Subject: Crop drone for spraying and granules, 20,000 a year

Hello,

We supply farm machinery to a large tractor manufacturer, who wants a crop drone under its own badge. We need a multi-rotor aircraft that spreads granules from a hopper. On other days it carries our 40 litre spray tank, which has its own pumps. The two spray nozzles therefore stay on the aircraft, with two M12 hose couplings for the tank.

It must lift 50 kg of granules, 0.5 to 5 mm in size, from a hopper of at least 50 litres. It should spread them over a 6 m swath and be able to empty itself in two minutes. The aircraft may weigh 50 kg with its battery. Our chargers suit a 14-cell lithium pack of 52.22 V and 30 Ah. With a full hopper we want five minutes of hover and a fifth of the charge left. If one motor stops while the hopper is empty, the aircraft must still come down under control.

One person packs it up in the field without tools. It then has to fit a space of 1.25 x 0.9 x 0.95 m in a pickup. It works in dust, sun and fertiliser, and is hosed down every evening, so the electronics must stand IPX6K jets.

We expect to take 20,000 a year. Our customer reopens the price every spring and expects 3 % off, so please aim at €6,000 complete, with costs that can still fall once the tools are paid for.

We understand that you and your regular suppliers cover machining, moulding in plastic and rubber, sheet and tube work, casting, composites, welding, forging, extrusion, powder metal, coating and circuit assembly.

Regards,
Purchasing, field equipment

The designer's answer:

**What the full hopper does to the aircraft**

1. **Load cases.** My parts add up to an estimated 55 kg with the battery, so take-off is at 105 kg. Each of four lifting points then carries on average 105 x 9.81 / 4 = 258 N in hover. I size the structure for 390 N, which leaves 1.5 times the weight for climbing and steering.

2. **Four arms with two rotors each.** Eight rotors of 1,372 mm side by side need a ring of radius 1,372 / (2 sin 22.5°) = 1,793 mm. Arms that long do not fold into 1.25 m with one joint. Four single rotors fold well, but one dead motor brings the aircraft down. With stacked pairs, the surviving rotor gives roughly half of 390 N, or 195 N. An empty aircraft needs 135 N at that arm, or only 117 N, at the motor's continuous 9 N m, if each arm of the other diagonal lifts 153 N. A full one would have to lift 320 N on each arm of the other diagonal, far over the motors' continuous rating, so it must land at once; whether the motors last that long has to be worked out.

3. **Rotor size.** The front and rear rotor circles clear each other by about 50 mm, so larger rotors would need longer arms. Ideal hover power at 105 kg is 8.7 kW over 5.9 m² of disc. At an assumed 65 % overall efficiency that is 13.4 kW, or about 260 A.

**Turning eight rotors**

4. **Direct drive.** Each bought 100 x 33 mm outrunner gives 9 N m continuously and 15 N m at its 77 A peak. Hover at 105 kg needs about 15 x 258 / 390 = 9.9 N m. That is 10 % over the continuous rating until some 10 kg has been spread, or throughout five minutes of hover with a full hopper. The maker must rate the motor for that, or it needs a larger stator. Eight motors at peak draw at most 616 A. The battery's protection and plug are specified for 650 A for 10 s.

5. **Hollow shafts.** Two 6805 bearings carry a shaft with a 20 mm bore. A fixed 18 mm stem passes through each lower motor with 1 mm of clearance all round. It holds the spray lance under each rear pair and a link antenna under each front pair, so no separate boom is needed.

6. **Blades for the price.** Laid-up carbon blades would be stiffer, but this product needs 320,000 a year. I choose glass-filled nylon, PA6-GF30. Sections up to 11 mm thick would cool slowly and sink if moulded solid, so each blade is two mouldings welded round a hollow. Each folds on a steel sleeve, with a disc spring for friction.

**Folding without tools**

7. **Arms.** Each is a carbon tube, 50 mm across with a 2 mm wall. Across its root bolt holes the peak load gives 390 N x 654 mm / 2,840 mm³ = 90 MPa, which the maker must confirm for the drilled tube. An aluminium tube of that size weighs about 190 g more per arm.

8. **Hinges.** Lift puts 390 x 0.742 = 289 N m into the joint. If the closed faces took none of it, the ears would load the M10 pivot with 5.9 kN each, 10.7 mm from the bush centres. That bends its plain shank to 640 MPa, against a yield of 940 MPa for grade 10.9.

9. **Latches.** A loose locking pin would leave play. A cam lever draws the faces together with 1.8 kN, 84 mm from the pivot, which gives 151 N m. One motor left running alone twists the arm with 15 N m, and on a rear arm the lift adds at most 390 x 0.742 x sin 2° = 10 N m. The lever stops 8° past centre, and a sensor on each arm sees whether it is shut.

10. **Packing order.** The front arms fold first, by 120°. The rear pivots lean 5°, so the rear arms rise over the front hinges as they fold by 127°. Spring clips on two forked stays hold the tubes.

**A frame round a removable hopper**

11. **Frame.** A single large casting would need a very large tool and would fix every dimension. I use two cross members and two side beams, extruded in 6063-T6, with screw ports in their sections. The rear arms' cables run inside the beams. Each beam screw is tightened to 9 kN, and peak thrust can add 3.8 kN on the metal beside its dowel. A port 11 mm wide would have 70 mm² there: 12.8 kN / 70 mm² = 183 MPa, over the 170 MPa at which 6063-T6 yields. The ports are therefore 13 mm wide, which gives 103 mm² and 124 MPa for 0.13 kg more in the two beams.

12. **Hopper.** A blow-moulded HDPE body sits on three load cells, so the aircraft knows what is left. Tapered shoes centre it. Two sprung pins keep it in, with 2 mm of play so that they do not disturb the weighing.

13. **Spreader.** The 184 mm disc turns at 1,300 rpm, a rim speed of 12.5 m/s. Emptying 50 kg in two minutes takes 0.42 kg/s x 12.5 m/s x 0.092 m = 0.48 N m. I allow 0.14 N m more for the stirrer. A plain 5,850 rpm motor of 0.24 N m gives 1.08 N m through its 12:54 gears, before losses. Two more gear stages slow the stirrer to 183 rpm. The gate has 0.2 mm of play, less than the finest granule.

**Cables and water**

14. The harness lies in three loose turns inside each tube and pays out as the arm folds. A bare edge could chafe a lead and start a fire. Both mouths of each arm joint are therefore rounded by 1 mm, which leaves the closed faces a ring 2.5 mm wide to bear on. The edge where the leads enter the motor mount is rounded too, since the wall there runs on into the neck and gives a rubber edging nothing to grip. Rubber grommets line the two antenna holes in the rear cross member. Each motor has its own fuse on the power board, and its own controller in a finned, gasketed case on the pod. The spray hoses run from the two M12 couplings through the rear arms. The nose closes on a gasket and foam tape.

**Making it**

- Extruded 6063-T6: frame members and brace clips. The frame's end screws go into ports in the section.
- Die-cast A380: hinge brackets, arm roots, motor mounts, motor bases and bells, controller cases, leg sockets, gearbox. All have draft, and machining is kept to seats, joint faces and holes.
- 6061-T6 tube: skids and lances, bent in the T4 temper and then aged.
- Forged 7075-T6: latch levers.
- Turned stainless 303: shafts, blade sleeves, latch barrels and trunnions.
- Stamped: blade clamps, gate and battery catch.
- Sintered steel: four gears.
- Injection moulded: blades and stays in PA6-GF30, covers and lid in ASA, battery case in PC-ABS V0.
- Compression moulded EPDM: gaskets, liners and harness clamps.
- Bought: motors, bearings, cells, sensors, arm tubes, lid hinges and latch.

**Putting it together**

1. Dowel and screw the beams, cross members and hinge brackets together.
2. Fit skids, braces, load cells, stays and battery guides.
3. Build each arm with its motors and controllers, then hang it and set its latch.
4. Fit the boards, and close nose and tail.
5. Fit blades and lances.
6. Lower in the hopper with its spreader, fit the locks, and drop in the battery.

For service, the hopper lifts out after two pins are pulled and its plug is parted. A blade comes off after its rotor's clamp plate is unbolted; on a lower rotor the lance or antenna below it comes off first. A controller comes out from the side of its pod.

**Check against the brief**

- 50 kg payload: thrust suffices by calculation, 390 N against an average of 258 N per arm, for 6.2 kW of its two motors' 8 kW. The thrust itself, motor heating in the first minutes and the strength of the arm joints are to be tested.
- 50 litres: met, about 56 litres.
- 50 kg with battery: missed, at an estimated 55 kg. Thinner walls in the hopper, motor mounts and controller cases can save only part of the 5 kg, and I have to work out part by part what 390 N an arm allows. The rest is a question for the buyer.
- Five minutes' hover with a fifth left: 24 Ah / 260 A = 5.5 minutes by calculation, to be tested.
- One motor out, empty: thrust suffices within the continuous rating; control is to be tested.
- 6 m swath and emptying in two minutes: to be tested.
- Packed size: estimated at 1.09 x 0.80 x 0.86 m, inside the limit; to be confirmed on the first aircraft.
- Packing without tools: met, with hand levers and spring clips. One person needs 70 N at a lever's tip and about 60 N at a clip.
- Pack and tank connections: met, 14 cells at 52.22 V and 30 Ah, and two M12 couplings. The tank's fit on the load cells and pins is open until I have the buyer's drawing.
- IPX6K: to be tested. The nose, pods and shaft caps are the doubtful seals. The battery socket and the six cable ways into the nose have no seals yet and need them first.
- Dust, sun and fertiliser: not shown. The HDPE hopper needs a UV-stabilised grade, and its brass inserts, which ammonia can crack, must become stainless steel. Dust is to be tested.
- €6,000, and 3 % off each year: not costed. Every part must be priced, with and without its tool. Moulded blades, castings, extrusions and a plain spreader motor serve it.

Weak spots, all still open:

- Blade flutter speed is only estimated. A rotor must first be spun past its top speed behind a guard, with its blades warm and soaked, since nylon is then at its softest; if it flutters, the blades need a stiffer section.
- Fatigue of the motor bell's spokes and of the arm hinge is untested. Either can drop the aircraft, and castings vary, so several of each must last well beyond its planned life on a rig, and whatever cracks is made thicker.
- The lid's hook does not pull the lid down, so its foam may be squeezed less than the intended 30 %. It needs a latch that does.

The model that follows has none of these changes yet. Blades, spokes and hinges hold up its release; the weight must be settled before tools are ordered.

design.py (build123d, millimetres) builds the pieces and their assembly, and ends with product, the parts list, where each made piece names the folder of its shop programs. Its other words: bodies: what moves as one, the first standing still; joins: how the copies of a body hold; joints: a tree, each at 0 in the pose drawn; stops: copies that meet at the end of a range; couples: gears, screws, belts and cables; cables: drawn only; order: each copy with the way it comes from, and how far; show: about six seconds of the product at work; carries: the load of its use; yearly: how many are made in a year; spec: the ratings, loads, sizes and flows of such a product; drives: what moves each axis; tools: tool points with their payload; balances: it walks, flies, swims or balances. Part 1 of 5:

FILE: design.py
"""Coaxial eight-rotor agricultural drone of the 40 litre class, with its granule hopper fitted.

x is the drone's right, y its heading, z up from the ground.
"""

import functools
from collections import namedtuple
from math import acos, asin, cos, degrees, pi, radians, sin, sqrt, tan

from build123d import *


Bore = namedtuple("Bore", "at along d depth thread reamed lead", defaults=(0, False, 0))
Facet = namedtuple("Facet", "bearing rise point")
End = namedtuple("End", "y z pitch heading roll fold lean ports walls")
PITCH = {3: 0.5, 4: 0.7, 5: 0.8, 6: 1, 8: 1.25, 10: 1.5, 12: 1}  # M12 x 1 for the bulkhead fittings
UP, DOWN = (0, 0, 1), (0, 0, -1)
FLIP = Rot(180, 0, 0)
ON_FLOOR = (Align.CENTER, Align.CENTER, Align.MIN)
SIDES = (1, -1)
DRAFT, LEAD_IN = 1.5, 0.5

# Frame: two cross members and two side beams, whose tops form a deck that falls toward the nose
DECK_Z, DECK_SLOPE = 564, 10
MEMBER_HALF, MEMBER_WALL, MEMBER_FLOOR, MEMBER_BACK = 175, 2, 6, 6.5  # thick where legs and beams are screwed on
PORT_ALONG, PORT_Z, PORT_R = (-42, 14), 36, 6.6  # screw ports for the hinge brackets
# Each pair of arms lies in a plane that is pitched nose up; a wall is (its normal from the deck, its distance from the ports)
# The rear pivots lean about their arms, so that these rise as they fold and carry their lower blades over the front hinges
REAR = End(y=-225, z=595, pitch=5, heading=-37, roll=3, fold=127, lean=5, ports=(PORT_Z + 4, -PORT_Z), walls={"inner": (0, 8), "top": (100, 6), "outer": (195, 8), "under": (261, 10)})
FRONT = End(y=299, z=482, pitch=10, heading=31, roll=-15, fold=120, lean=0, ports=(PORT_Z, -PORT_Z), walls={"outer": (20, 8), "top": (110, 8), "inner": (180, 8), "under": (292, 10)})
LEFT_REAR = REAR._replace(lean=-REAR.lean, ports=tuple(-z for z in REAR.ports[::-1]))  # as the left hinge sees it, which stands upside down
BEAM_X, BEAM_W, BEAM_H, BEAM_WALL, BEAM_WEB, BEAM_FLANGE = 153, 26, 60, 2, 5, 3.5
BEAM_PORTS, BEAM_PORT_W, BEAM_WASHER = (-7, -53), 13, 1.6  # peak thrust pulls 3.8 kN on the lower M6, which is tightened to 9 kN
DOWEL_D, DOWEL_L, DOWEL_DEEP = 8, 8, 4.2  # hollow dowels round the screws locate beams and brackets and take their shear
WINDOW_W, WINDOW_H, WINDOW_R, WINDOW_DEEP, ACCESS_D = 19, 30.6, 4, 16, 13  # cable ways into the beams
WINDOW_X, LINER_L, LINER_WALL = BEAM_X + (BEAM_WEB - BEAM_WALL) / 2, 16, 1.3  # their rubber liners
NOSE_WAY_X, NOSE_WAY_Y, NOSE_WAY_D = (58, 92, 124), -8, 25  # cable ways into the nose
ANTENNA_WAY_D, ANTENNA_WAY_BORE, ANTENNA_BRIM = 14, 10.5, 0.8  # the grommet's thin brim lies under the antenna's nut
TIE_Y, TIE_W, TIE_H, TIE_PORTS, TIE_ACCESS = (-60, 238), 14, 42, (-19, -36), 11
CELL_L, CELL_W, CELL_H, CELL_TOP, CELL_HOLES, CELL_Y = 60, 14, 11, 16, (-46, -34), 50  # load cells
BUTTON_D, BUTTON_Z = 17, 19.5  # their level load buttons
SHOE, SHOE_TOP, SHOE_SKIRT, SHOE_TAPER, SEAT_PLAY = (31, 40), 3, 3.5, 30, (0.8, 1.5)  # tapered shoes on the buttons centre the hopper by its belly and its grooves

# Skids
SKID_D, SKID_WALL, SKID_BEND, LEG_X, LEG_SPLAY = 25, 1.5, 55, 147, 9
ARCH_FEET, ARCH_TOP, ARCH_Z = (-250, 245), (-125, 135), 116
SOCKET_D, SOCKET_BORE, SOCKET_L, SOCKET_FLANGE, SOCKET_SEAT, SOCKET_BOLT, SOCKET_HOLES = 32, 25.25, 48, 4.5, 8, 32, (23, 44)
BRACE_D, BRACE_WALL, BRACE_Z, BRACE_END = 16, 1.5, 195, 10
CLIP_BORE, CLIP_FORK = SKID_D + 0.25, BRACE_D + 0.4
CLIP_L, CLIP_WALL, CLIP_REACH, CLIP_SLIT, CLIP_EAR, CLIP_SCREW = 32, 3, 28, 3, (22.5, 15), 17.5

# Arm hinge: x along the arm from the joint face, z along the pivot
ARM_REACH, HINGE_OUT, PIVOT_Y = 810, 68, 42
TUBE_D, TUBE_WALL, BOND = 50, 2, 0.1
SLEEVE_D, ROOT_L, ROOT_SEAT, CABLE_BORE = 57, 105, 45, 46
STUB_D, STUB_BORE, FLANGE_T, GUSSET_Y, GUSSET_T = 55, 46, 6.8, -5, 5
JOINT_ROUND, NECK_ROUND = 1, 2  # on the edges of the cable ways in the arm joints and motor mounts
KNUCKLE_R, KNUCKLE_Z, KNUCKLE_L, EAR_R, EAR_L, EAR_IN, EAR_OUT, EAR_CUTTER = 13.5, 19.45, 34, 17, 31, 20.5, 28.7, 8
PIVOT_D, PIVOT_L, PIVOT_SHANK, PIVOT_WASHER, BUSH_D, BUSH_L, BUSH_FLANGE = 10, 90, 64, 2, 12, 11, 1  # ISO 4014 M10; its 16 mm lock nut takes up 0.1 of play and sets the friction
NUT_WASHER = 8  # DIN 7989: it covers the thread's run-out, so that both ears bear on the plain shank
KNUCKLE_CUT = (26, 36)  # where the cutter that faces the knuckle ends: y and x

# Arm latch: a draw screw swings on a barrel in the bracket into a fork on the root, where a cam lever pulls it to 1.8 kN with 70 N at its tip
LATCH_Y, BARREL_X, TRUNNION_X, BARREL_D, BARREL_PLAY, TRUNNION_FLAT = -42, -11, 34, 12, 0.05, 4
LATCH_SCREW_D, LATCH_SCREW_L, LATCH_SWING, LATCH_OPEN = 5, 60, 22.5, 90
CAM_R, CAM_THROW, PAST_CENTRE, SADDLE_R, ROOT_CUTTER, SADDLE_ARC = 10.5, 2.5, 8, 16, 12, (150, 90)
CAM_ARC, CAM_STOCK, FORGE_DRAFT = (110, 165), 0.8, 3
LEVER_W, LEVER_SLOT, LEVER_CUTTER, LEVER_WEB, LEVER_HEEL, LEVER_L = 22, 9, 8, -4.6, 60, 82
FORK_X, FORK_IN, FORK_LIP, FORK_FLOOR, LUG_IN, LUG_T = 1.5, 3.5, 5.5, -29, 4.5, 5.5
STOP_PIN_D, STOP_PIN_BEHIND, RING_GROOVE = 3, 9, (9.5, 6, 2)  # an O-ring in each barrel keeps the open latch where it is put
SENSOR, SENSOR_X, SENSOR_SEAT, SENSOR_GAP, SENSOR_WAY = (20, 8, 8), 76, -29, 0.6, (41, 5)

# Stowage: a forked stay on each beam carries a clip for each folded arm
STAY_Y, STAY_W, STAY_WALL, STAY_PAD, STAY_CROTCH, STAY_HOLES = -118, 28, 3, 28, (20, -42), (16, 42)
ARM_CLIP_W, ARM_CLIP_WALL, ARM_CLIP_MOUTH, ARM_CLIP_BACK, ARM_CLIP_FOOT = 24, 1.5, 46.5, 32, 18

# Motor pod: z along the rotors' axis, x outward
POD_LEAN = 4
MOUNT_X, MOUNT_Y, MOUNT_Z, MOUNT_WALL, MOUNT_PLATE = 42, 29, 58, 3.5, 3.6
NECK_END, NECK_SEAT, NECK_BOLT, LAMP_X, LAMP_D = 165, 105, 140, 97, 10
ROOT_BOLT = 88
POD_ROWS = [(56, -60), (63, -46), (71, -27), (77, 0), (77.5, 22), (73, 40), (66, 52), (58.5, 60)]  # radius, height
POD_NECK, POD_MOUTH, COVER_WALL, POD_SCREW_Y, POD_SCREW_Z = 87, 113.5, 2, 54, 26
ESC_W, ESC_H, ESC_T, ESC_POCKET, ESC_FIN, ESC_HOLES = 83, 115, 5, 2.5, 13, (72, 84)  # the two cases close the mount's sides, between the motors
GASKET_T, GASKET_GAP = 1, 0.8  # free and squeezed
ESC_Y = MOUNT_Y + GASKET_GAP
ESC_BOARD, BOARD_T, BOARD_R, BOARD_HOLE, THERMAL_PAD = (63, 104), 1.6, 3, 3.2, 0.5
ESC_BOARD_HOLES = [(-14.3, 47.5), (25, 47.5), (5.3, 7), (0, -47)]  # screws that press the board on its pad
STEM_D, STEM_WALL, STEM_TOP, STEM_END = 18, 2, -40.5, -155
STEM_SEAT, STEM_GRIP, STEM_BOSS, STEM_SHOULDER, STEM_GROOVE = 17, 0.08, -44, -56.3, (16.2, -43.7, 1.1)  # pressed in and kept by a DIN 471 circlip

# Motor: z from the mount's face; stator 100 x 33, 48 rpm/V, on two 6805 bearings
STATOR_D, STATOR_BORE, STATOR_H, STATOR_Z, SLOTS = 100, 78, 33, 9, 36
RING_D, RING_BORE, RING_Z, AIR_GAP, POLES = 112, 106, (6, 50), 0.6, 42
BEARING_BORE, BEARING_D, BEARING_W, BEARING_Z = 25, 37, 7, (4, 37)
BASE_R, BASE_T, PILOT_D, PILOT_H, HUB_BORE, HUB_TOP = 52, 3, 44, 1.5, 34, 44
WEEP_L, WEEP_W, WEEP_TOP, WEEP_R = 9, 5, 7, 38.3  # a window at the foot of the stator's seat drains each pocket between the ribs
MOTOR_HOLES, LEAD_R, LEAD_YS, LEAD_HOLE_Z, LEAD_HOLE_D = 41, 46.5, (-7, 0, 7), 21, 25
BELL_D, BELL_TOP, BELL_SPIGOT, PAD_Z, BOSS_R, BOSS_Z = 114, 54, 46.5, 59, 18, 65
SPOKE_L, SPOKE_W, SPOKE_X = 18, 16, 25  # a broad spoke under each blade's eye carries its flapping moment to the boss
SHAFT_BORE, SHAFT_Z, SHAFT_GRIP, COLLAR_R, GROOVE_D, GROOVE_W = 20, (1, 68.5), 0.01, 14.3, 23.9, 1.3  # groove to DIN 471
BEARING_SEAT, BELL_BORE = BEARING_D + 0.03, BEARING_BORE + 0.04  # 6805-2RS C3, tight on the shaft only; outer rings and bell slide home on retaining compound
STOCK = 0.5

# Rotor: rows are (distance from the pivot, leading edge, trailing edge, thickness, pitch angle)
ROTOR_D, BLADE_PIVOT, EYE_R, NECK_HALF, NECK_T, ROOT_T, EYE_BORE = 1372, 38, 19.5, 18.5, 8, 10, 12.2
BLADE_L = ROTOR_D / 2 - BLADE_PIVOT
BLADE_ROWS = [(14, 13, -13, 9, 0), (50, 19, -21, 11, 6), (100, 26, -35, 11, 13), (160, 31, -46, 10.5, 16), (240, 33, -50, 10, 15),
              (340, 31, -48, 9, 12.5), (440, 27, -44, 7.4, 10.5), (540, 23, -38, 5.2, 9), (605, 18, -34, 3.8, 8), (BLADE_L, 8, -30, 2.4, 7.5)]
BLADE_EDGE, CAMBER = 0.8, 0.03
AEROFOIL = [(0, 0), (0.03, 0.55), (0.12, 0.92), (0.3, 1), (0.5, 0.66), (0.75, 0.22), (1, 0)]  # shares of chord and thickness: a thick nose and a thin tail keep the mass forward
# A blade is too thick to mould solid: its underside is a second moulding, welded on along the camber line, and the pivot passes through both
BLADE_WALLS = (3.3, 3, 2.6, 2.4, 2.3, 2.1)  # round the hollow, from the second row on
UNDERSIDE_PLAN = [(-25, -25), (20, -25), (30, -12), (75, -12), (160, -21), (240, -23), (440, -21), (530, -17), (530, 45), (-25, 45)]  # it leaves out the thin tail and the tip
BLADE_PEGS, BLADE_PEG_D, BLADE_PEG_H = (40, 452), 3, 1.4  # they locate the underside for welding
WASHER_D, WASHER_T, BLADE_BOLT, BOLT_WASHER = 26, 1, 8, 1.6
SPACER_D, SPACER_BORE, DISC_SPRING_H = 12, 8.2, 1.2  # the bolt clamps a steel sleeve, and a disc spring sets the friction
SPACER_L = ROOT_T + 2 * WASHER_T + DISC_SPRING_H
BLADE_Z = PAD_Z + WASHER_T + ROOT_T / 2
CLAMP_Z, CLAMP_T, CLAMP_HOLE, CLAMP_BOLT_HOLE = PAD_Z + SPACER_L, 3, 22, 8.2
CLAMP_OUTLINE = [(53, -13, 11), (53, 13, 11), (0, 21, 40), (-53, 13, 11), (-53, -13, 11), (0, -21, 40)]  # x, y, corner radius
BLADE_FOLD = 180 - degrees(asin((NECK_HALF + BOSS_R) / BLADE_PIVOT))

# Lance and atomizer, in the pod's frame
COLLAR_TOP, COLLAR_END, COLLAR_D = -136, -175, (38, 33)
DOG_Z, DOG_D, DOG_L, DOG_THREAD = 9, 3.5, 2.5, 5.5  # an ISO 4028 M5 x 8 screw pins lance or antenna to the stem
LANCE_D, LANCE_WALL, LANCE_DROP, LANCE_BEND, LANCE_ANGLE, LANCE_RUN = 28, 1.5, 50, 56, 45, 55
LANCE_SHORT, LANCE_SOCKET = 47, 25
HOUSING_D, HOUSING_WALL, HOUSING_TOP, HOUSING_END, HOUSING_EARS = 48, 2.5, 28, -56, 27
DISC_D, DISC_H, DISC_RIBS, DISC_SHAFT, DISC_FLAT = 86, 7, 24, 6, 2.5
ANTENNA_L = 133

# Hopper: facets are (bearing from the heading, rise of the normal, a point); each has its twin on the left
HOPPER_WALL, HOPPER_R, HOPPER_TOP, HOPPER_BACK, HOPPER_FRONT, HOPPER_SIDE = 3, 18, 780, -78, 282, 235
SHOULDER_Z = DECK_Z + CELL_TOP / cos(radians(DECK_SLOPE))
HOPPER_HEAD = [Facet(0, 90, (0, 0, HOPPER_TOP)), Facet(180, DECK_SLOPE - 90, (0, 0, SHOULDER_Z)), Facet(180, 0, (0, HOPPER_BACK, 700)), Facet(0, 0, (0, HOPPER_FRONT, 700)),
               Facet(90, 0, (HOPPER_SIDE, 0, 700)), Facet(143, 0, (180, HOPPER_BACK, 700)), Facet(42, 0, (HOPPER_SIDE, 206, 700)),
               Facet(90, 29, (HOPPER_SIDE, 0, 728)), Facet(180, 12, (0, HOPPER_BACK, 742)), Facet(143, 22, (180, HOPPER_BACK, 734)), Facet(42, 14, (HOPPER_SIDE, 206, 740)),
               Facet(143, -38, (180, HOPPER_BACK, 632)), Facet(87, -24, (HOPPER_SIDE, 0, 672)), Facet(42, -30, (HOPPER_SIDE, 206, 590))]
# Under the side, which leans in, a round shoulder bulges out again; the crease between them rises toward the nose and fades toward the tail
HOPPER_BULGE = [Facet(0, 90, (0, 0, 700)), Facet(180, DECK_SLOPE - 90, (0, 0, SHOULDER_Z + 1)), Facet(180, 0, (0, -30, 600)), Facet(0, 0, (0, HOPPER_FRONT - 4, 600)),
                Facet(95, 0, (HOPPER_SIDE + 3, 190, 600)), Facet(100, 42, (HOPPER_SIDE + 3, 190, 640)), Facet(92, -35, (HOPPER_SIDE, 190, 594)),
                Facet(140, -10, (222, 20, 620)), Facet(42, -3, (HOPPER_SIDE, 203, 640))]
BULGE_R = 28
HOPPER_BELLY = [Facet(0, 90, (0, 0, 680)), Facet(0, -90, (0, 0, 184)), Facet(180, -1, (0, -49, 570)), Facet(0, -1, (0, 211, 530)), Facet(90, -1, (136, 0, 570)),
                Facet(0, -14, (0, 214, 420)), Facet(135, -4, (136, -42, 520)), Facet(90, -50, (130, 0, 218)), Facet(45, -8, (136, 205, 500))]
BELLY_BAND, BAND_R = (0, -71, 325), 30  # a shallow groove stiffens the belly's back
# A sprung pin under each beam stands in a pocket of the belly and keeps the hopper in; 2 mm of play leave the weighing free
LOCK_Y, LOCK_Z, LOCK_PIN_D, LOCK_REACH, LOCK_STROKE, LOCK_HOLES, LOCK_FLANGE, LOCK_POCKET_D, LOCK_PLAY = 110, -12, 8, 29, 14, 30, 3, 22, 2
OUTLET_Y, OUTLET_D, OUTLET_Z = 64, 130, 148
MOUTH, MOUTH_Y, MOUTH_CORNER, MOUTH_H = (330, 248), 108, 60, 15
LID_SEAL_W, LID_SEAL_T = 10, 5  # foam tape in the lid, which the mouth's rim squeezes by 30 %
LID_WALL, LID_R, LID_TOP, LID_REAR = 2.5, 8, 801, -41
LID_FACETS = [Facet(0, 90, (0, 0, LID_TOP)), Facet(0, -90, (0, 0, 760)), Facet(180, 10, (0, LID_REAR, HOPPER_TOP)), Facet(0, 35, (0, 266, HOPPER_TOP)),
              Facet(90, 35, (200, 0, HOPPER_TOP)), Facet(143, 35, (162, LID_REAR, HOPPER_TOP)), Facet(42, 35, (200, 206, HOPPER_TOP))]
LID_HINGE_X, LID_HINGE_Y, LID_HINGE_Z, LID_HINGE_W, LID_OPEN = 84, -51, 14, 54, 105
LID_HINGE_FEET, LID_HINGE_LEAF = 21, (7, 28)
LID_LATCH_Z, HOOK_AXIS, HOOK_ARM, HOOK_NOSE, HOOK_W, HOOK_OPEN = 745, 10, 14, 6, 24, 15  # a sprung hook on the hopper's front snaps over the lid's tab
LID_TAB_W, LID_TAB_Y, LID_TAB_RIBS = 100, (263.5, HOPPER_FRONT + HOOK_ARM), (-36, -16, 16, 36)

# Spreader: z from the hopper's outlet
CUP_WALL, CUP_H, CUP_R, SKIRT_R, SKIRT_H, SKIRT_FLARE = 3, 24, 1.5, 80, 52, 14
GATE_T, GATE_Z, GATE_R, GATE_HUB, GATE_WINDOW, GATE_OPEN = 2, -5.15, 68, 46, (36, 60, 52), 60
MODULE, GATE_TEETH, GATE_SECTOR, PINION_TEETH, PINION_T, BACKLASH = 1.5, 96, range(-19, 4), 24, 6, 0.15
SERVO_Y = MODULE * (GATE_TEETH + PINION_TEETH) / 2
SERVO_HOLES = (-34, 14)
DRIVE_TOP, DRIVE_HOLES = -5.2, 16  # the gate has 0.2 of play, less than the finest granule
# Three hardened spur stages in grease: the motor's 5850 rpm become 1300 at the spinner after the first, and 183 at the stirrer after two more
GEAR_MODULE, GEAR_BACKLASH, GEAR_STEP, WHEEL_T, WHEEL_HOLES = 1, 0.08, 5, 4, (8, 8, 16)  # holes: count, diameter, and radius of their circle
FAST_STAGE, SLOW_STAGE = ((12, 0.35), (54, -0.35)), ((18, 0), (48, 0))  # teeth and shift of pinion and wheel
GEAR_Y = GEAR_MODULE * sum(teeth for teeth, _ in FAST_STAGE) / 2
FAST_RATIO, SLOW_RATIO = (-pinion[0] / wheel[0] for pinion, wheel in (FAST_STAGE, SLOW_STAGE))
GEAR_CASE, GEAR_CASE_Y, GEAR_WALL, GEAR_RIM, GEAR_FLOOR, GEAR_CASE_HOLES, GEAR_NECK = (63, 118), 5.5, 2.5, -10.2, -28.4, (53, 108), (18, 14)
GEAR_UNDER, GEAR_TOP = GEAR_FLOOR - GEAR_WALL, GEAR_RIM - BUSH_FLANGE - 0.2
STAGE_Z = [GEAR_TOP - WHEEL_T - k * GEAR_STEP for k in (2, 1, 0)]
MOTOR_SEAT, DISC_GEAR_SEAT, STIRRER_SEAT, SPINNER_SEAT, GEAR_PLAY = (5, 2), (6, 2.5), (8, 3), (8, 3), 0.06  # shaft ends: diameter, and their flat from the axis
LAY_PIN_D, LAY_PIN_L = 5, 24
SMALL_BEARING, SMALL_BEARING_Z, GEAR_FOOT = (8, 16, 5), (-62.5, -33.5), -64.5  # 688-2RS
SPREADER_MOTOR_D, SPREADER_MOTOR_L, SPREADER_PILOT, SPREADER_MOTOR_HOLES = 40, 26, 16, 25
STIRRER_Z, STIRRER_GROOVE = 28, (9.6, GEAR_NECK[1] + BUSH_FLANGE + 0.1, 1.1)  # groove to DIN 471
STIRRER_CORD = 1.2  # an O-ring between the bushes, and liquid gasket under the cover, keep dust and rinse water from the gears
SPINNER_D, SPINNER_Z, VANES, VANE_H = 184, -78, 6, 15

# Battery: 14 cells in series, 52.22 V, 30 Ah
BATTERY, BATTERY_Y, BATTERY_Z, BATTERY_WALL, BATTERY_DRAFT = (264, 100, 285), -133, 366, 2.5, 0.7
STACK, MONITOR_H = (245, 84, 222), 13  # cells and protection board
STACK_TOP = BATTERY_WALL + STACK[2]
CAP_H, CAP_NOSE, CAP_TAPER, TONGUE_H, PLUG_Y, GRIP_HOLES = 18, (-58, 74), 8, 2.5, -242, 142
CAP_PLATE, CROWN_STRETCH, CORNER_R = 6, 30, 1.3  # the cap is a low plate with a round crown, and the grip lies sunk in the crown
HAND_ROOM = (60, -42, 50)  # radius, rear edge and depth of the well under the grip
KEYPAD_Y, KEYPAD_D = -78, 44
PLUG_NOSE, PLUG_BLADES, PLUG_PIN_X, PLUG_PIN_D = (62, 17), (-17.5, -10.5, -3.5, 3.5, 10.5, 17.5), 25, 6
GUIDE_H, GUIDE_PLAY, GUIDE_DEEP, GUIDE_WALL, GUIDE_HOLES = 214, 0.5, 32, 3, (50, 192)
CATCH_T, CATCH_W, CATCH_FLATS, CATCH_BENDS, CATCH_R, CATCH_WINDOW = 1, 64, (24, 87, 16), (2.7, -40), 2, (18, 36)  # a leaf that holds the battery down and is pushed aside with 12 N
BARB_H, BARB_L, BARB_YS = 3.5, 14, range(-14, 15, 7)
SOCKET_WINDOW, SOCKET_SCREWS = (74, 26), 88

# Tail and nose covers
TAIL_SEAM, TAIL_TOP, TAIL_FLOOR, TAIL_R = 591, 650, 516, 9
TAIL_FACETS = [Facet(0, 90, (0, 0, TAIL_TOP)), Facet(0, -90, (0, 0, TAIL_FLOOR)), Facet(0, 0, (0, -150, 0)),
               Facet(180, 42, (0, -306, 620)), Facet(180, -42, (0, -306, 546)), Facet(90, -35, (195, 0, 548))]
TAIL_SIDES = [(180, (0, -307)), (90, (197, 0)), (135, (186, -307))]
TAIL_PANEL = [Facet(0, 90, (0, 0, TAIL_TOP - 3)), Facet(0, -90, (0, 0, 570)), Facet(0, 0, (0, -240, 0)), Facet(180, 2, (0, -312, TAIL_SEAM)),
              Facet(180, 38, (0, -311, 622)), Facet(115, 12, (62, -312, TAIL_SEAM))]
TAIL_POSTS, TAIL_SCREWS, RTK_AT = (120, -292), (95, PLUG_Y), (160, -236)
NOSE_SEAM, NOSE_TOP, NOSE_FLOOR, NOSE_R = 478, 562, 416, 12
NOSE_GASKET_T, NOSE_GAP = 2.5, 2  # free and squeezed
NOSE_FACETS = [Facet(0, 90, (0, 0, NOSE_TOP)), Facet(0, -90, (0, 0, NOSE_FLOOR)), Facet(0, 63, (0, 405, NOSE_TOP)),
               Facet(85, 45, (166, 350, 540)), Facet(80, -40, (168, 350, 440))]
NOSE_SIDES = [(0, (0, 545)), (80, (172, 350)), (90, (172, 0)), (40, (108, 545))]
NOSE_POSTS, RADAR_Y, RADAR_HOLES, LAMP_AT, HEADLAMP_D = (98, 505), 352, 28, (62, 450), 22
STEREO_Y, CAMERA_Y, CAMERA_DROP, REAR_RADAR_Y, RADAR_SEAT = 514, 455, 52, -243, 3.4
POWER_BOARD, POWER_T, POWER_AT, POWER_HOLES = (220, 104), 3, (0, 424, 428), (204, 88)
FLIGHT_BOARD, FLIGHT_AT, FLIGHT_HOLES, DAMPER_D, GROMMET_LIP = (136, 48), (0, 506, 430), (124, 36), 4.5, 1.5  # the gyro's board rides on rubber
NOSE_BACK, NOSE_WELLS, NOSE_WELL_FLOOR, FOAM_T, FOAM_GAP = 284.5, (123, 316), 532.8, 4, 2.8  # the cover is screwed and sealed to the cross member

# Terminals on the boards
VOLTS, MOTOR_AMPS, PACK_AMPS = 52.22, 77, 650  # both currents are peaks of 10 s
PHASE_PADS, SUPPLY_PADS = [(x, LEAD_HOLE_Z) for x in (-24, -4.5, 15)], [(-14.3, 6.5), (26, 6.5)]
POST_H, PLUG_H = 6, 14  # screw terminals for ring lugs, and XT90 sockets
ESC_PLUGS = {"bus in": (-10.5, -47.5), "bus out": (10.5, -47.5), "lamp": (-26.5, -31.2), "sensor": (-26, -38.5)}
MAIN_TERMINALS = [(58, 0), (-58, 0)]
ARM_PLUG_X, ARM_PLUG_Y, PLUG_PITCH = (-86, 86, 28, -28), (-10, 6, 34), 11  # two supplies and the bus
POWER_PLUGS = {"flight": (0, 44), "payload": (0, -34)}
FLIGHT_PLUGS = {"supply": (0, -19), "radio": (-36, -19), "battery": (-25, -19), "rear radar": (25, -19), "radar": (37, -19),
                "left lamp": (-30, 19), "camera": (-10, 19), "stereo": (10, 19), "right lamp": (30, 19)}

# Each strand of an arm's harness has (diameter, its place in the bundle, its angle in the arm, clear of the tube bolts)
STRANDS = {"upper minus": (5, (1, -5), 63), "upper plus": (5, (1, 0.2), 27), "lower plus": (5, (-4.1, -5), 207), "lower minus": (5, (-4.1, 0.2), 243),
           "stem": (3, (5.2, -4), 290), "bus": (4, (-3.5, 4.8), 315), "sensor": (2.5, None, 340), "coax": (2.5, (5.2, 2.8), None), "data": (3, (1, 4.8), None)}
MAIN_D, PHASE_D, HOSE_D, HOSE_ANGLE, STRAND_R, BEND_RATIO = 11, 5, 8, 135, 14.5, 4.5
BUNDLE_Z, MAIN_Z, HARNESS_CLAMP_L = -23, -36.8, 10
COIL_R, COIL_FROM, COIL_PITCH, COIL_TURNS = 19, 225, 120, 3  # the harness lies in loose turns in the tube, which pay out the 60 mm that folding takes


def slope(angle):
    return tan(radians(angle))


def polar(radius, angle):
    return radius * cos(radians(angle)), radius * sin(radians(angle))


def spot(place, *point):
    return (place * Pos(*point)).position if point else place.position


def way(place, *direction):
    return spot(place, *(direction or UP)) - place.position


def grid(across, along):
    return [(sx * across / 2, sy * along / 2) for sx in SIDES for sy in SIDES]


# Skeleton
DECK = Pos(0, 0, DECK_Z) * Rot(-DECK_SLOPE, 0, 0)
CORNERS = [(REAR, -1), (REAR, 1), (FRONT, 1), (FRONT, -1)]
ARM_NAMES = ["rear left", "rear right", "front right", "front left"]


def arm_plane(end):
    return Pos(0, end.y, end.z) * Rot(end.pitch, 0, 0)


def ports(end):
    """A cross member's screw ports, as (y, z) on the deck."""
    toward = 1 if end is REAR else -1
    return [tuple(spot(DECK.inverse() * arm_plane(end), 0, toward * u, z))[1:] for u in PORT_ALONG for z in end.ports]


def member_corners(end, hollow=False):
    """Corners of a cross member's section; wall k runs from corner k to the next."""
    lines = []
    for name, (angle, margin) in end.walls.items():
        ny, nz = polar(1, angle)
        lines.append((ny, nz, max(y * ny + z * nz for y, z in ports(end)) + margin - hollow * {"under": MEMBER_FLOOR, "inner": MEMBER_BACK}.get(name, MEMBER_WALL)))
    return [((c * e - b * f) / (a * e - b * d), (a * f - c * d) / (a * e - b * d)) for (a, b, c), (d, e, f) in zip(lines[-1:] + lines, lines)]


def wall(end, name):
    """The middle of a cross member's wall in the deck's frame: x across the drone, z out of the wall."""
    k, corners = list(end.walls).index(name), member_corners(end)
    middle = (Vector(0, *corners[k]) + Vector(0, *corners[(k + 1) % 4])) / 2
    return Plane(middle, x_dir=(1, 0, 0), z_dir=(0, *polar(1, end.walls[name][0]))).location


BEAM_FROM, BEAM_TO = (wall(end, "inner").position.Y for end in (REAR, FRONT))
TAIL_DECK = Pos(0, 0, spot(DECK * wall(REAR, "top")).Z)
ARMS = [arm_plane(end) * Pos(side * MEMBER_HALF, 0, 0) * Rot(0, 0, 90 - side * (90 - end.heading)) for end, side in CORNERS]
ROOTS = [arm * Rot(side * end.lean, 0, 0) for arm, (end, side) in zip(ARMS, CORNERS)]
HINGES = [root * Pos(HINGE_OUT, 0, 0) * Rot(0 if k % 2 else 180, 0, 0) for k, root in enumerate(ROOTS)]
FOLDED = [hinge * Pos(0, PIVOT_Y) * Rot(0, 0, end.fold) * Pos(0, -PIVOT_Y) for hinge, (end, _) in zip(HINGES, CORNERS)]
PODS = [arm * Pos(ARM_REACH, 0, 0) * Rot(side * end.roll, 0, 0) * Rot(0, -POD_LEAN, 0) for arm, (end, side) in zip(ARMS, CORNERS)]
NECK = Rot(0, POD_LEAN - 90, 0)  # in the pod's frame: z along the arm toward the body, x up
TUBE_L = ARM_REACH - HINGE_OUT - ROOT_SEAT - NECK_SEAT
MOTORS = [pod * turn * Pos(0, 0, MOUNT_Z) for pod in PODS for turn in (Rot(), FLIP)]
MOTOR_NAMES = [f"{arm} {level}" for arm in ARM_NAMES for level in ("upper", "lower")]
SPIN = [1, -1, -1, 1, 1, -1, -1, 1]  # 1 is anticlockwise from above
ROTOR_REST = [50, -52, 180, -78, 46, -48, 176, -156]
BLADE_REST = {5: -14}
ROTOR_STOWED, BLADE_STOWED, ROTOR_ASIDE = [87, 88, 93, 92, 95, 95, 85, 85], 91, 150  # the lower rear blades wait aside until the front pods have passed
ROTORS = [motor * Rot(0, 0, angle) for motor, angle in zip(MOTORS, ROTOR_REST)]
PIVOTS = [rotor * Rot(0, 0, half) * Pos(BLADE_PIVOT, 0, BLADE_Z) for rotor in ROTORS for half in (0, 180)]
BLADES = [pivot * Rot(0, 0, BLADE_REST.get(n, 0)) * Rot(180 * (n // 2 % 2), 0, 0) for n, pivot in enumerate(PIVOTS)]
ESCS = [pod * Rot(-90 * side, 0, 0) * Pos(0, 0, ESC_Y) for pod in PODS for side in SIDES]
ESC_BOARDS = [esc * Pos(0, 0, ESC_POCKET - THERMAL_PAD) * FLIP for esc in ESCS]
ARM_PIVOTS = [root * Pos(HINGE_OUT, PIVOT_Y if k % 2 else -PIVOT_Y) for k, root in enumerate(ROOTS)]
ARM_LAMPS = [pod * NECK * Pos(0, 0, LAMP_X) * Rot(-90 * side, 0, 0) * Pos(0, 0, SLEEVE_D / 2 + 1) for pod in PODS for side in SIDES]
HARNESS_CLAMPS = [pod * NECK * Pos(0, 0, NECK_BOLT - 2.5 - HARNESS_CLAMP_L) for pod in PODS]
RTK_ANTENNAS = [Pos(side * RTK_AT[0], RTK_AT[1], TAIL_TOP) for side in SIDES]
LANCE_KNEE = LANCE_BEND * slope(LANCE_ANGLE / 2)
LANCE_WAY = Vector(-sin(radians(LANCE_ANGLE)), 0, -cos(radians(LANCE_ANGLE)))
LANCE_CORNER = Vector(0, 0, STEM_END - LANCE_DROP - LANCE_KNEE)
LANCE_POINTS = [Vector(0, 0, STEM_END), LANCE_CORNER, LANCE_CORNER + LANCE_WAY * (LANCE_KNEE + LANCE_RUN)]
ATOMIZER_AT = LANCE_POINTS[-1] + LANCE_WAY * LANCE_SHORT
ATOMIZERS = [pod * Pos(ATOMIZER_AT) for pod in PODS[:2]]
SPREADER = Pos(0, OUTLET_Y, OUTLET_Z)
SERVO = SPREADER * Pos(0, SERVO_Y, 0)
SPREADER_DRIVE, LAY_SHAFT = (SPREADER * Pos(0, -side * GEAR_Y) for side in SIDES)
STIRRER_BUSHES = [SPREADER * Pos(0, 0, GEAR_NECK[1]), SPREADER * Pos(0, 0, GEAR_RIM) * FLIP]
STIRRER_SEAL = SPREADER * Pos(0, 0, (GEAR_NECK[1] + GEAR_RIM) / 2)
PACK = Pos(0, BATTERY_Y, BATTERY_Z)
PACK_TOP = PACK * Pos(0, 0, BATTERY[2])
CAMERA = Pos(0, CAMERA_Y, NOSE_FLOOR)

# Each skid is one flat hoop, whose plane holds both of its legs
SPLAY = Rot(0, LEG_SPLAY, 0)
SKID_NORMAL = way(DECK * wall(REAR, "under") * SPLAY).cross(way(DECK * wall(FRONT, "under") * SPLAY)).normalized()
SKID_ORIGIN = spot(DECK * wall(REAR, "under"), LEG_X, 0, 0)


def on_skid(y, z):
    return Vector(LEG_X - (SKID_NORMAL.Y * (y - SKID_ORIGIN.Y) + SKID_NORMAL.Z * (z - SKID_ORIGIN.Z)) / SKID_NORMAL.X, y, z)


def leg_seat(end, side):
    under = DECK * wall(end, "under")
    return under * Pos(side * on_skid(under.position.Y, under.position.Z).X, 0, 0) * Rot(0, 0, 90 - 90 * side)


def down_to(leg, z):
    """The distance along a leg at which it reaches a height."""
    return (z - leg.position.Z) / way(leg).Z


SEATS = [leg_seat(end, side) for end, side in CORNERS]
LEGS = [seat * SPLAY for seat in SEATS]
SKIDS = [Plane(leg.position, x_dir=(SKID_NORMAL.X, side * SKID_NORMAL.Y, side * SKID_NORMAL.Z), z_dir=way(leg)).location for leg, (_, side) in zip(LEGS[:2], CORNERS)]
SKID_POINTS = [spot(SKIDS[1].inverse(), *point) for point in (
    spot(LEGS[1], 0, 0, SOCKET_SEAT), spot(LEGS[1], 0, 0, down_to(LEGS[1], SKID_D / 2)), on_skid(ARCH_FEET[0], SKID_D / 2), on_skid(ARCH_TOP[0], ARCH_Z),
    on_skid(ARCH_TOP[1], ARCH_Z), on_skid(ARCH_FEET[1], SKID_D / 2), spot(LEGS[2], 0, 0, down_to(LEGS[2], SKID_D / 2)), spot(LEGS[2], 0, 0, SOCKET_SEAT))]
CLIP_X = spot(LEGS[1], 0, 0, down_to(LEGS[1], BRACE_Z)).X
CLIPS = [leg * Pos(0, 0, (CLIP_X - abs(leg.position.X)) / sin(radians(LEG_SPLAY))) * Rot(0, 0, 180) for leg in LEGS]
BRACE_HALF = spot(CLIPS[1], CLIP_REACH, 0, 0).X
BRACES = [Plane(spot(clip, CLIP_REACH, 0, 0) - Vector(BRACE_HALF, 0, 0), x_dir=(1, 0, 0), z_dir=way(clip, 0, 1, 0)).location for clip in CLIPS[1:3]]
BEAMS = [DECK * Pos(side * BEAM_X, 0, 0) for side in SIDES]
TIES = [DECK * Pos(0, y, 0) for y in TIE_Y]
STAYS = [beam * Pos(0, STAY_Y) * Rot(0, 0, 90 - 90 * side) * Pos(BEAM_W / 2, 0) for beam, side in zip(BEAMS, SIDES)]


def arm_clip(k):
    """Where a folded arm crosses its stay: z along the tube, x out of the clip's mouth."""
    stay = STAYS[SIDES.index(CORNERS[k][1])]
    tube = stay.inverse() * FOLDED[k]
    along = way(tube, 1, 0, 0)
    return stay * Plane(tube.position - along * (tube.position.Y / along.Y), x_dir=(1, 0, 0), z_dir=(0, along.Y, along.Z)).location


ARM_CLIPS = [arm_clip(k) for k in range(4)]
HOPPER_LOCKS = [beam * Pos(0, LOCK_Y, -BEAM_H) * Rot(0, 0, 90 - 90 * side) for beam, side in zip(BEAMS, SIDES)]
LID_LATCH = Pos(0, HOPPER_FRONT, LID_LATCH_Z)
CELLS = [*(beam * Pos(0, CELL_Y, 0) * Rot(0, 0, 90) for beam in BEAMS), TIES[1]]
SHOES = [Pos(spot(cell, 0, 0, BUTTON_Z)) * Rot(0, 0, turn) for cell, turn in zip(CELLS, (0, 0, 90))]
GUIDES = [PACK * Rot(0, 0, 90 - 90 * side) * Pos(BEAM_X - BEAM_W / 2, 0, 0) * Rot(0, -90, 0) for side in SIDES]
MODULES = [DECK * wall(FRONT, "top") * Pos(side * 62, 9, 0) for side in SIDES]
COUPLINGS = [DECK * wall(REAR, "under") * Pos(side * 100, 0, 0) for side in SIDES]
PAYLOAD_PLUG = DECK * wall(FRONT, "under") * Pos(40, 0, 0)
DRAIN = DECK * wall(FRONT, "under") * Pos(0, 22, 0)
GROMMETS = [DECK * wall(FRONT, "outer") * Pos(side * x, NOSE_WAY_Y) for side in SIDES for x in NOSE_WAY_X]
ANTENNA_WAYS = [TAIL_DECK * Pos(side * RTK_AT[0], RTK_AT[1]) for side in SIDES]
LINERS = [DECK * Pos(side * WINDOW_X, y + out * LINER_L / 2, -BEAM_H / 2) * Rot(90 * out, 0, 0) for y, out in ((BEAM_FROM, -1), (BEAM_TO, 1)) for side in SIDES]
LID_HINGES = [Pos(side * LID_HINGE_X, LID_HINGE_Y, HOPPER_TOP) for side in SIDES]
HEADLAMPS = [Pos(side * LAMP_AT[0], NOSE_SIDES[0][1][1], NOSE_SEAM) * Rot(-92, 0, 0) * Pos(0, NOSE_SEAM - LAMP_AT[1], 0) for side in SIDES]

# Fasteners: each place is the face under the head, with z out of the work
BEAM_SCREWS = [beam * Pos(0, y + out * (MEMBER_BACK + BEAM_WASHER), z) * Rot(-90 * out, 0, 0) for y, out in ((BEAM_FROM, -1), (BEAM_TO, 1)) for beam in BEAMS for z in BEAM_PORTS]
TIE_SCREWS = [tie * Pos(side * (BEAM_X - BEAM_W / 2 + BEAM_WEB), 0, z) * Rot(0, 90 * side, 0) for side in SIDES for tie in TIES for z in TIE_PORTS]
BEAM_PLUGS = [screw * Pos(0, 0, BEAM_W - BEAM_WEB) for screw in TIE_SCREWS]
BRACKET_SCREWS = [DECK * Pos(side * (MEMBER_HALF + FLANGE_T), y, z) * Rot(0, 90 * side, 0) for end, side in CORNERS for y, z in ports(end)]
DOWELLED_SCREWS = BRACKET_SCREWS[::2]  # the upper ones are longer by the dowel's seat
DOWELS = [screw * Pos(0, 0, -grip - DOWEL_L / 2) for places, grip in ((BEAM_SCREWS, MEMBER_BACK + BEAM_WASHER), (DOWELLED_SCREWS, FLANGE_T)) for screw in places]
SEAT_SCREWS = [seat * Pos(x, y, SOCKET_FLANGE) for seat in SEATS for x, y in grid(*SOCKET_HOLES)]
LEG_BOLTS = [leg * Pos(0, 0, SOCKET_BOLT) * Rot(90, 0, 0) * Pos(0, 0, SOCKET_D / 2 + 1) for leg in LEGS]
BRACE_BOLTS = [clip * Pos(CLIP_REACH, 0, 0) * Rot(90, 0, 0) * Pos(0, 0, BRACE_D / 2 + CLIP_WALL) for clip in CLIPS]
PINCH_SCREWS = [clip * Pos(-CLIP_SCREW, 0, 0) * Rot(90, 0, 0) * Pos(0, 0, CLIP_EAR[1] / 2) for clip in CLIPS]
TUBE_BOLTS = [place * Pos(0, 0, SLEEVE_D / 2 + 1) for root, pod in zip(ROOTS, PODS) for place in (root * Pos(HINGE_OUT + ROOT_BOLT, 0, 0), pod * NECK * Pos(0, 0, NECK_BOLT) * Rot(90, 0, 0))]
LOCK_NUTS = [bolt * FLIP * Pos(0, 0, grip) for bolts, grip in ((LEG_BOLTS, SOCKET_D + 2), (BRACE_BOLTS, BRACE_D + 2 * CLIP_WALL), (TUBE_BOLTS, SLEEVE_D + 2)) for bolt in bolts]
CELL_SCREWS = [cell * Pos(x, 0, CELL_H) for cell in CELLS for x in CELL_HOLES]
STAY_SCREWS = [stay * Pos(STAY_WALL, y, z - BEAM_H / 2) * Rot(0, 90, 0) for stay in STAYS for y, z in grid(*STAY_HOLES)]
ARM_CLIP_SCREWS = [clip * Pos(ARM_CLIP_WALL - ARM_CLIP_BACK, 0) * Rot(0, 90, 0) for clip in ARM_CLIPS]
LOCK_SCREWS = [lock * Pos(0, s * LOCK_HOLES / 2, -LOCK_FLANGE) * FLIP for lock in HOPPER_LOCKS for s in SIDES]
LID_LATCH_SCREWS = [LID_LATCH * Pos(s * LID_HINGE_FEET, 4) * Rot(-90, 0, 0) for s in SIDES]
GUIDE_GRIPS = (GUIDE_WALL, GUIDE_WALL + CATCH_T)
GUIDE_SCREWS = [guide * Pos(GUIDE_HOLES[1], s * GUIDE_HOLES[0] / 2, grip) for guide, grip in zip(GUIDES, GUIDE_GRIPS) for s in SIDES]
MOTOR_SCREWS = [motor * Pos(x, y, BASE_T) for motor in MOTORS for x, y in grid(MOTOR_HOLES, MOTOR_HOLES)]
BLADE_BOLTS = [pivot * Pos(0, 0, CLAMP_Z + CLAMP_T + BOLT_WASHER - BLADE_Z) for pivot in PIVOTS]
ESC_SCREWS = [esc * Pos(x, y, ESC_T) for esc in ESCS for x, y in grid(*ESC_HOLES)]
ESC_BOARD_SCREWS = [board * Pos(x, y, BOARD_T) for board in ESC_BOARDS for x, y in ESC_BOARD_HOLES]
POD_SCREWS = [esc * Pos(0, s * POD_SCREW_Z, POD_SCREW_Y - ESC_Y + COVER_WALL) for esc in ESCS for s in SIDES]
POWER_SCREWS = [TAIL_DECK * Pos(s * SOCKET_SCREWS / 2, PLUG_Y, 3) for s in SIDES]
MODULE_SCREWS = [module * Pos(s * 46, 0, 3) for module in MODULES for s in SIDES]
TRAY_SCREWS = [DECK * wall(FRONT, "outer") * Pos(x, 19, COVER_WALL) for x in (-125, -15, 15, 125)]
TAIL_TOP_SCREWS = [Pos(s * TAIL_SCREWS[0], TAIL_SCREWS[1], TAIL_TOP) for s in SIDES]
SEAM_SCREWS = [Pos(s * x, y, seam - COVER_WALL) * FLIP for (x, y), seam in ((TAIL_POSTS, TAIL_SEAM), (NOSE_POSTS, NOSE_SEAM)) for s in SIDES]
NOSE_SCREWS = [Pos(s * NOSE_WELLS[0], NOSE_WELLS[1], NOSE_WELL_FLOOR) for s in SIDES]
BOARD_SCREWS = [Pos(POWER_AT) * Pos(x, y, POWER_T) for x, y in grid(*POWER_HOLES)]
DAMPERS = [Pos(FLIGHT_AT) * Pos(x, y, BOARD_T) for x, y in grid(*FLIGHT_HOLES)]
RADAR_SCREWS = [Pos(0, RADAR_Y, NOSE_TOP - RADAR_SEAT) * Pos(*polar(RADAR_HOLES, a)) * FLIP for a in (90, 210, 330)]
STEREO_SCREWS = [Pos(s * 25, STEREO_Y, NOSE_FLOOR + COVER_WALL) for s in SIDES]
CAMERA_SCREWS = [CAMERA * Pos(s * 14, 0, COVER_WALL) for s in SIDES]
REAR_RADAR_SCREWS = [Pos(s * 30, REAR_RADAR_Y, TAIL_FLOOR + COVER_WALL) for s in SIDES]
ATOMIZER_SCREWS = [atomizer * Pos(0, s * HOUSING_EARS, HOUSING_END - 3) * FLIP for atomizer in ATOMIZERS for s in SIDES]
DRIVE_SCREWS = [SPREADER * Pos(*polar(DRIVE_HOLES, a)) for a in (90, 210, 330)]
GEAR_SCREWS = [SPREADER * Pos(x, GEAR_CASE_Y + y, GEAR_RIM + GEAR_WALL) for x, y in grid(*GEAR_CASE_HOLES)]
SPREADER_MOTOR_SCREWS = [SPREADER_DRIVE * Pos(s * SPREADER_MOTOR_HOLES / 2, 0, GEAR_FLOOR) for s in SIDES]
SERVO_SCREWS = [SERVO * Pos(x, 0, 10) for x in SERVO_HOLES]
OUTLET_SCREWS = [SPREADER * Rot(0, 0, a) * Pos(OUTLET_D / 2 + CUP_WALL + 0.6, 0, CUP_H / 2) * Rot(0, 90, 0) for a in (20, 160, 270)]
HINGE_FOOT_SCREWS = [hinge * Pos(s * LID_HINGE_FEET, 0, 4) for hinge in LID_HINGES for s in SIDES]
HINGE_LEAF_SCREWS = [hinge * Pos(s * LID_HINGE_LEAF[0], LID_HINGE_LEAF[1], LID_TOP - HOPPER_TOP + 2) for hinge in LID_HINGES for s in SIDES]
HOPPER_INSERTS = [screw * Pos(0, 0, -grip) for places, grip in ((OUTLET_SCREWS, CUP_WALL + 0.6), (HINGE_FOOT_SCREWS + LID_LATCH_SCREWS, 4)) for screw in places]
GRIP_SCREWS = [PACK_TOP * Pos(s * GRIP_HOLES / 2, 0, CAP_PLATE + 3) for s in SIDES]
DISCS = [atomizer * Pos(0, 0, HOUSING_END - 7 - k * DISC_H) for atomizer in ATOMIZERS for k in (1, 2)]
PINION = SERVO * Pos(0, 0, GATE_Z + GATE_T - PINION_T - 0.3)


def under(places, frame, d, depth, thread=0, skip=0, lead=0):
    """The holes under some fasteners, in a piece's own frame, from a distance below their heads."""
    local = [frame.inverse() * place for place in places]
    return [Bore(spot(place, 0, 0, -skip), way(place, *DOWN), d, depth, thread, lead=lead) for place in local]


# Shapes that many pieces share
def turned(profile, place=Location()):
    """A solid of revolution about z through points (radius, z)."""
    return Solid.revolve(Face(Wire.make_polygon([(r, 0, z) for r, z in profile])), 360, Axis.Z).moved(place)


def peg(d, z0, z1, draft=0, place=Location()):
    """A round boss or core pin, d across at z0, that narrows toward z1."""
    return turned([(0, z0), (d / 2, z0), (d / 2 - abs(z1 - z0) * slope(draft), z1), (0, z1)], place)


def ring(d, bore, z0, z1):
    return turned([(bore / 2, z0), (d / 2, z0), (d / 2, z1), (bore / 2, z1)])


def prism(points, plane, start, end):
    """A polygon of a plane, drawn out along its normal."""
    return Solid.extrude(Face(Wire.make_polygon([plane.from_local_coords((u, v, start)) for u, v in points])), plane.z_dir * (end - start))


def pad(width, depth, radius, z0, z1, draft=DRAFT, place=Location()):
    """A block with round corners, of that size at z0, that narrows toward z1."""
    with BuildPart() as block:
        with BuildSketch(Plane.XY.offset(z0)):
            RectangleRounded(width, depth, radius) if radius else Rectangle(width, depth)
        extrude(amount=z1 - z0, taper=draft)
    return block.part.solid().moved(place)


def round_end(shape, end, radius):
    """Rounds the edge of the lowest face (end 0) or of the highest (end -1)."""
    return shape.fillet(radius, shape.faces().sort_by(Axis.Z)[end].edges())


def rounded_mouth(bore, radius, place):
    """What a form cutter takes off the edge of a cable way; z = 0 is the face round its mouth, and z points out of it."""
    corner = bore / 2 + radius
    arc = [polar(radius, a) for a in range(180, 89, -15)]
    return turned([(0, -radius), *((corner + r, z - radius) for r, z in arc), (corner, 1), (0, 1)], place)


def cut(*tools):
    add(list(tools), mode=Mode.SUBTRACT)


def drill(holes):
    """Drills the piece that is being built; depth is to the full diameter's end, and threads stand at their major diameter."""
    for hole in holes:
        core = (hole.d - PITCH[hole.d] if hole.thread else hole.d) / 2
        tapped = [(hole.d / 2, hole.thread), (core, hole.thread)] if hole.thread else []
        mouth = [(hole.d / 2 + hole.lead + 0.5, -0.5), (hole.d / 2, hole.lead)] if hole.lead else [(hole.d / 2, -0.5)]
        cut(turned([(0, -0.5), *mouth, *tapped, (core, hole.depth), (0, hole.depth + core / slope(59))], Plane(hole.at, z_dir=hole.along).location))


def faceted(facets, radius, inset=0):
    """A convex body of flat facets with blended edges; with an inset, the room inside a wall of that thickness."""
    core = Solid.make_box(2000, 2000, 2000, Plane((-1000, -1000, -500)))
    for bearing, rise, (x, y, z) in facets:
        level, up = polar(1, rise)
        for side in SIDES if bearing % 180 else (1,):
            normal = Vector(side * level * sin(radians(bearing)), level * cos(radians(bearing)), up)
            core = core.split(Plane(Vector(side * x, y, z) - normal * radius, z_dir=normal), Keep.BOTTOM)
    return core.offset_3d([], radius - inset, kind=Kind.ARC)

def bent_tube(points, d, thickness, radius):
    with BuildPart() as tube:
        with BuildLine() as path:
            FilletPolyline(*points, radius=radius)
        with BuildSketch(Plane(points[0], z_dir=points[1] - points[0])):
            Circle(d / 2)
            Circle(d / 2 - thickness, mode=Mode.SUBTRACT)
        sweep(path=path.wire())
        chamfer([end.outer_wire().edge() for end in tube.faces().filter_by(GeomType.PLANE)], LEAD_IN)
    return tube.part


def flatted(d, flat, z0, z1):
    """A shaft end, or its hole, with one driving flat."""
    return peg(d, z0, z1).split(Plane.YZ.offset(flat), Keep.BOTTOM)


# Frame
def member_section(end):
    with BuildSketch() as section:
        Polygon(*member_corners(end), align=None)
        fillet(section.vertices(), 4)
        with BuildSketch(mode=Mode.SUBTRACT) as room:
            Polygon(*member_corners(end, hollow=True), align=None)
            with Locations(*ports(end)):
                Circle(PORT_R, mode=Mode.SUBTRACT)
            add(room.faces().sort_by(SortBy.AREA)[-1], mode=Mode.REPLACE)
            fillet(room.vertices(), 1.5)
        with Locations(*ports(end)):
            Circle((6 - PITCH[6]) / 2, mode=Mode.SUBTRACT)
    return section.face()


def dowel_seat(at, along, play=0.03):
    return Bore(at, along, DOWEL_D + play, DOWEL_DEEP, reamed=True, lead=LEAD_IN)


def loose_seat(at, along):
    """The second dowel of a joint only stops it turning."""
    return Bore(at, along, DOWEL_D + 0.3, DOWEL_DEEP, lead=LEAD_IN)


def member_holes(end):
    k, y, out, tapped = (0, BEAM_FROM, -1, 19) if end is REAR else (8, BEAM_TO, 1, 25)
    holes = [Bore((s * MEMBER_HALF, *port), (-s, 0, 0), 6, tapped + 1.5, tapped) for s in SIDES for port in ports(end)]
    holes += [dowel_seat((s * MEMBER_HALF, *port), (-s, 0, 0), 0) for s in SIDES for port in ports(end)[::2]]
    beam_ends = [((s * BEAM_X, y, z), (0, out, 0)) for s in SIDES for z in BEAM_PORTS]
    holes += [Bore(*at, 6.6, MEMBER_BACK + 1) for at in beam_ends] + [dowel_seat(*at, 0) for at in beam_ends]
    holes += under(SEAT_SCREWS[k:k + 8], DECK, 5, 9.5, 8, SOCKET_FLANGE)
    if end is REAR:
        holes += under(POWER_SCREWS, DECK, 2.8, 4, skip=3) + under(TAIL_TOP_SCREWS, DECK, 2.8, 4, skip=TAIL_TOP - TAIL_DECK.position.Z)
        holes += under(ANTENNA_WAYS, DECK, ANTENNA_WAY_D, 4)
        return holes + under(COUPLINGS, DECK, 12, 13, 10) + under([DECK * wall(REAR, "under")], DECK, 8, 8)
    holes += under(MODULE_SCREWS, DECK, 2.8, 4, skip=3) + under(TRAY_SCREWS, DECK, 2.8, 4, skip=COVER_WALL) + under([PAYLOAD_PLUG], DECK, 12, 13, 10)
    holes += under(NOSE_SCREWS, DECK, 2.8, 5, skip=3)
    return holes + under(GROMMETS, DECK, NOSE_WAY_D, 3) + under([DRAIN], DECK, 4, MEMBER_FLOOR + 2)


def cross_member(end):
    y, out = (BEAM_FROM, -1) if end is REAR else (BEAM_TO, 1)
    with BuildPart() as member:
        extrude(Plane.YZ * member_section(end), MEMBER_HALF, both=True)
        for side in SIDES:
            beam_end = Pos(side * BEAM_X, y, 0) * Rot(-90 * out, 0, 0)
            cut(pad(WINDOW_W, WINDOW_H, WINDOW_R, -1, WINDOW_DEEP, 0, Pos(side * (WINDOW_X - BEAM_X), 0, -BEAM_H / 2) * beam_end))
            cut(*[peg(ACCESS_D, MEMBER_BACK, 110, place=Pos(0, 0, z) * beam_end) for z in BEAM_PORTS])
        if end is REAR:
            cut(pad(*SOCKET_WINDOW, WINDOW_R, 1, -4, 0, DECK.inverse() * TAIL_DECK * Pos(0, PLUG_Y)))
        drill(member_holes(end))
    return member.part


def make_rear_member():
    return cross_member(REAR)


def make_front_member():
    return cross_member(FRONT)


def beam_section(side):
    """As (x, z); the thicker web faces the bays."""
    with BuildSketch() as section:
        with Locations((0, -BEAM_H / 2)):
            RectangleRounded(BEAM_W, BEAM_H, 2.5)
        with BuildSketch(mode=Mode.SUBTRACT) as room:
            with Locations((side * (BEAM_WEB - BEAM_WALL) / 2, -BEAM_H / 2)):
                Rectangle(BEAM_W - BEAM_WALL - BEAM_WEB, BEAM_H - 2 * BEAM_FLANGE)
            with Locations(*[(0, z + s * 2.5) for z, s in zip(BEAM_PORTS, SIDES)]):
                SlotOverall(BEAM_PORT_W + 5, BEAM_PORT_W, rotation=90, mode=Mode.SUBTRACT)
            fillet([v for v in room.vertices() if abs(v.Y + BEAM_H / 2) > BEAM_H / 2 - BEAM_FLANGE - 0.1], 0.6)
        with Locations(*[(0, z) for z in BEAM_PORTS]):
            Circle((6 - PITCH[6]) / 2, mode=Mode.SUBTRACT)
    return section.face()


def beam_holes(side):
    k = SIDES.index(side)
    beam, ties = BEAMS[k], TIE_SCREWS[4 * k:4 * k + 4]
    ends = [((0, y, z), (0, inward, 0)) for y, inward in ((BEAM_FROM, 1), (BEAM_TO, -1)) for z in BEAM_PORTS]
    holes = [Bore(*end, 6, 27, 25) for end in ends] + [dowel_seat(*end) for end in ends[1::2]] + [loose_seat(*end) for end in ends[::2]]
    holes += under(STAY_SCREWS[4 * k:4 * k + 4], beam, 2.8, 4, skip=STAY_WALL) + under(LOCK_SCREWS[2 * k:2 * k + 2], beam, 4, 16, 14.5, LOCK_FLANGE)
    holes += under(BEAM_PLUGS[4 * k:4 * k + 4], beam, TIE_ACCESS, 3) + under(ties, beam, 5.5, BEAM_WEB + 1)
    return holes + under(GUIDE_SCREWS[2 * k:2 * k + 2], beam, 5, 11, 9, GUIDE_GRIPS[k]) + under(CELL_SCREWS[2 * k:2 * k + 2], beam, 4, 16, 14.5, CELL_H)


def side_beam(side):
    with BuildPart() as beam:
        extrude(Plane.XZ.offset(-BEAM_FROM) * beam_section(side), BEAM_TO - BEAM_FROM, dir=(0, 1, 0))
        drill(beam_holes(side))
    return beam.part


def make_right_beam():
    return side_beam(1)


def make_left_beam():
    return side_beam(-1)


TIE_HALF = BEAM_X - BEAM_W / 2
TIE_HOLES = [Bore((s * TIE_HALF, 0, z), (-s, 0, 0), 5, 18, 15) for s in SIDES for z in TIE_PORTS] + [Bore((x, 0, 0), DOWN, 4, 12.2, 11) for x in CELL_HOLES]


def tie_section():
    """An I section, as (y, z), with two screw ports in its web."""
    with BuildSketch() as section:
        Rectangle(TIE_W, 3, align=(Align.CENTER, Align.MAX))
        Rectangle(8, -TIE_PORTS[0], align=(Align.CENTER, Align.MAX))
        Rectangle(3, TIE_H, align=(Align.CENTER, Align.MAX))
        with Locations((0, 1.25 - TIE_H)):
            Rectangle(TIE_W, 2.5)
        with Locations(*[(0, z) for z in TIE_PORTS]):
            Circle(4.8)
        fillet([v for v in section.vertices() if v.Y not in TIE_PORTS], 0.5)
        with Locations(*[(0, z) for z in TIE_PORTS]):
            Circle((5 - PITCH[5]) / 2, mode=Mode.SUBTRACT)
    return section.face()


def make_cross_tie():
    with BuildPart() as tie:
        extrude(Plane.YZ * tie_section(), TIE_HALF, both=True)
        drill(TIE_HOLES)
    return tie.part


# Skids
SOCKET_DRILLED = [Bore((x, y, SOCKET_FLANGE), DOWN, 5.5, 6) for x, y in grid(*SOCKET_HOLES)] + under(LEG_BOLTS[1:2], SEATS[1], 5.2, SOCKET_D + 4)


def cast_leg_socket():
    with BuildPart() as socket:
        add(peg(SOCKET_D + 1.5, -6, SOCKET_L, 1, SPLAY))
        add(pad(11, SOCKET_D + 4.2, 2, -6, SOCKET_BOLT + 7, 1, SPLAY))
        split(bisect_by=Plane.XY)
        for z, less in ((0, 0), (SOCKET_FLANGE, 0.2)):  # the flange leans with the leg
            with BuildSketch(Pos(z * slope(LEG_SPLAY), 0, z)):
                RectangleRounded(SOCKET_D + 5 - less, SOCKET_HOLES[1] + 12 - less, 6 - less / 2)
        loft()
        cut(peg(SKID_D - 0.6, SOCKET_L + 1, SOCKET_SEAT + STOCK, 1, SPLAY), peg(SKID_D - 4, SOCKET_SEAT + 1, -6, 2, SPLAY))
    return socket.part


def make_leg_socket():
    with BuildPart() as socket:
        add(cast_leg_socket())
        cut(peg(SOCKET_BORE, SOCKET_SEAT, SOCKET_L + 1, place=SPLAY), peg(SOCKET_BORE + 2 * LEAD_IN, SOCKET_L, SOCKET_L - 1, 45, SPLAY))
        for side in SIDES:  # flats for the bolt's head and its nut
            cut(pad(30, 6, 0, SOCKET_BOLT - 7, SOCKET_L + 1, 0, SPLAY * Pos(0, side * (SOCKET_D / 2 + 4))))
        drill(SOCKET_DRILLED)
    return socket.part
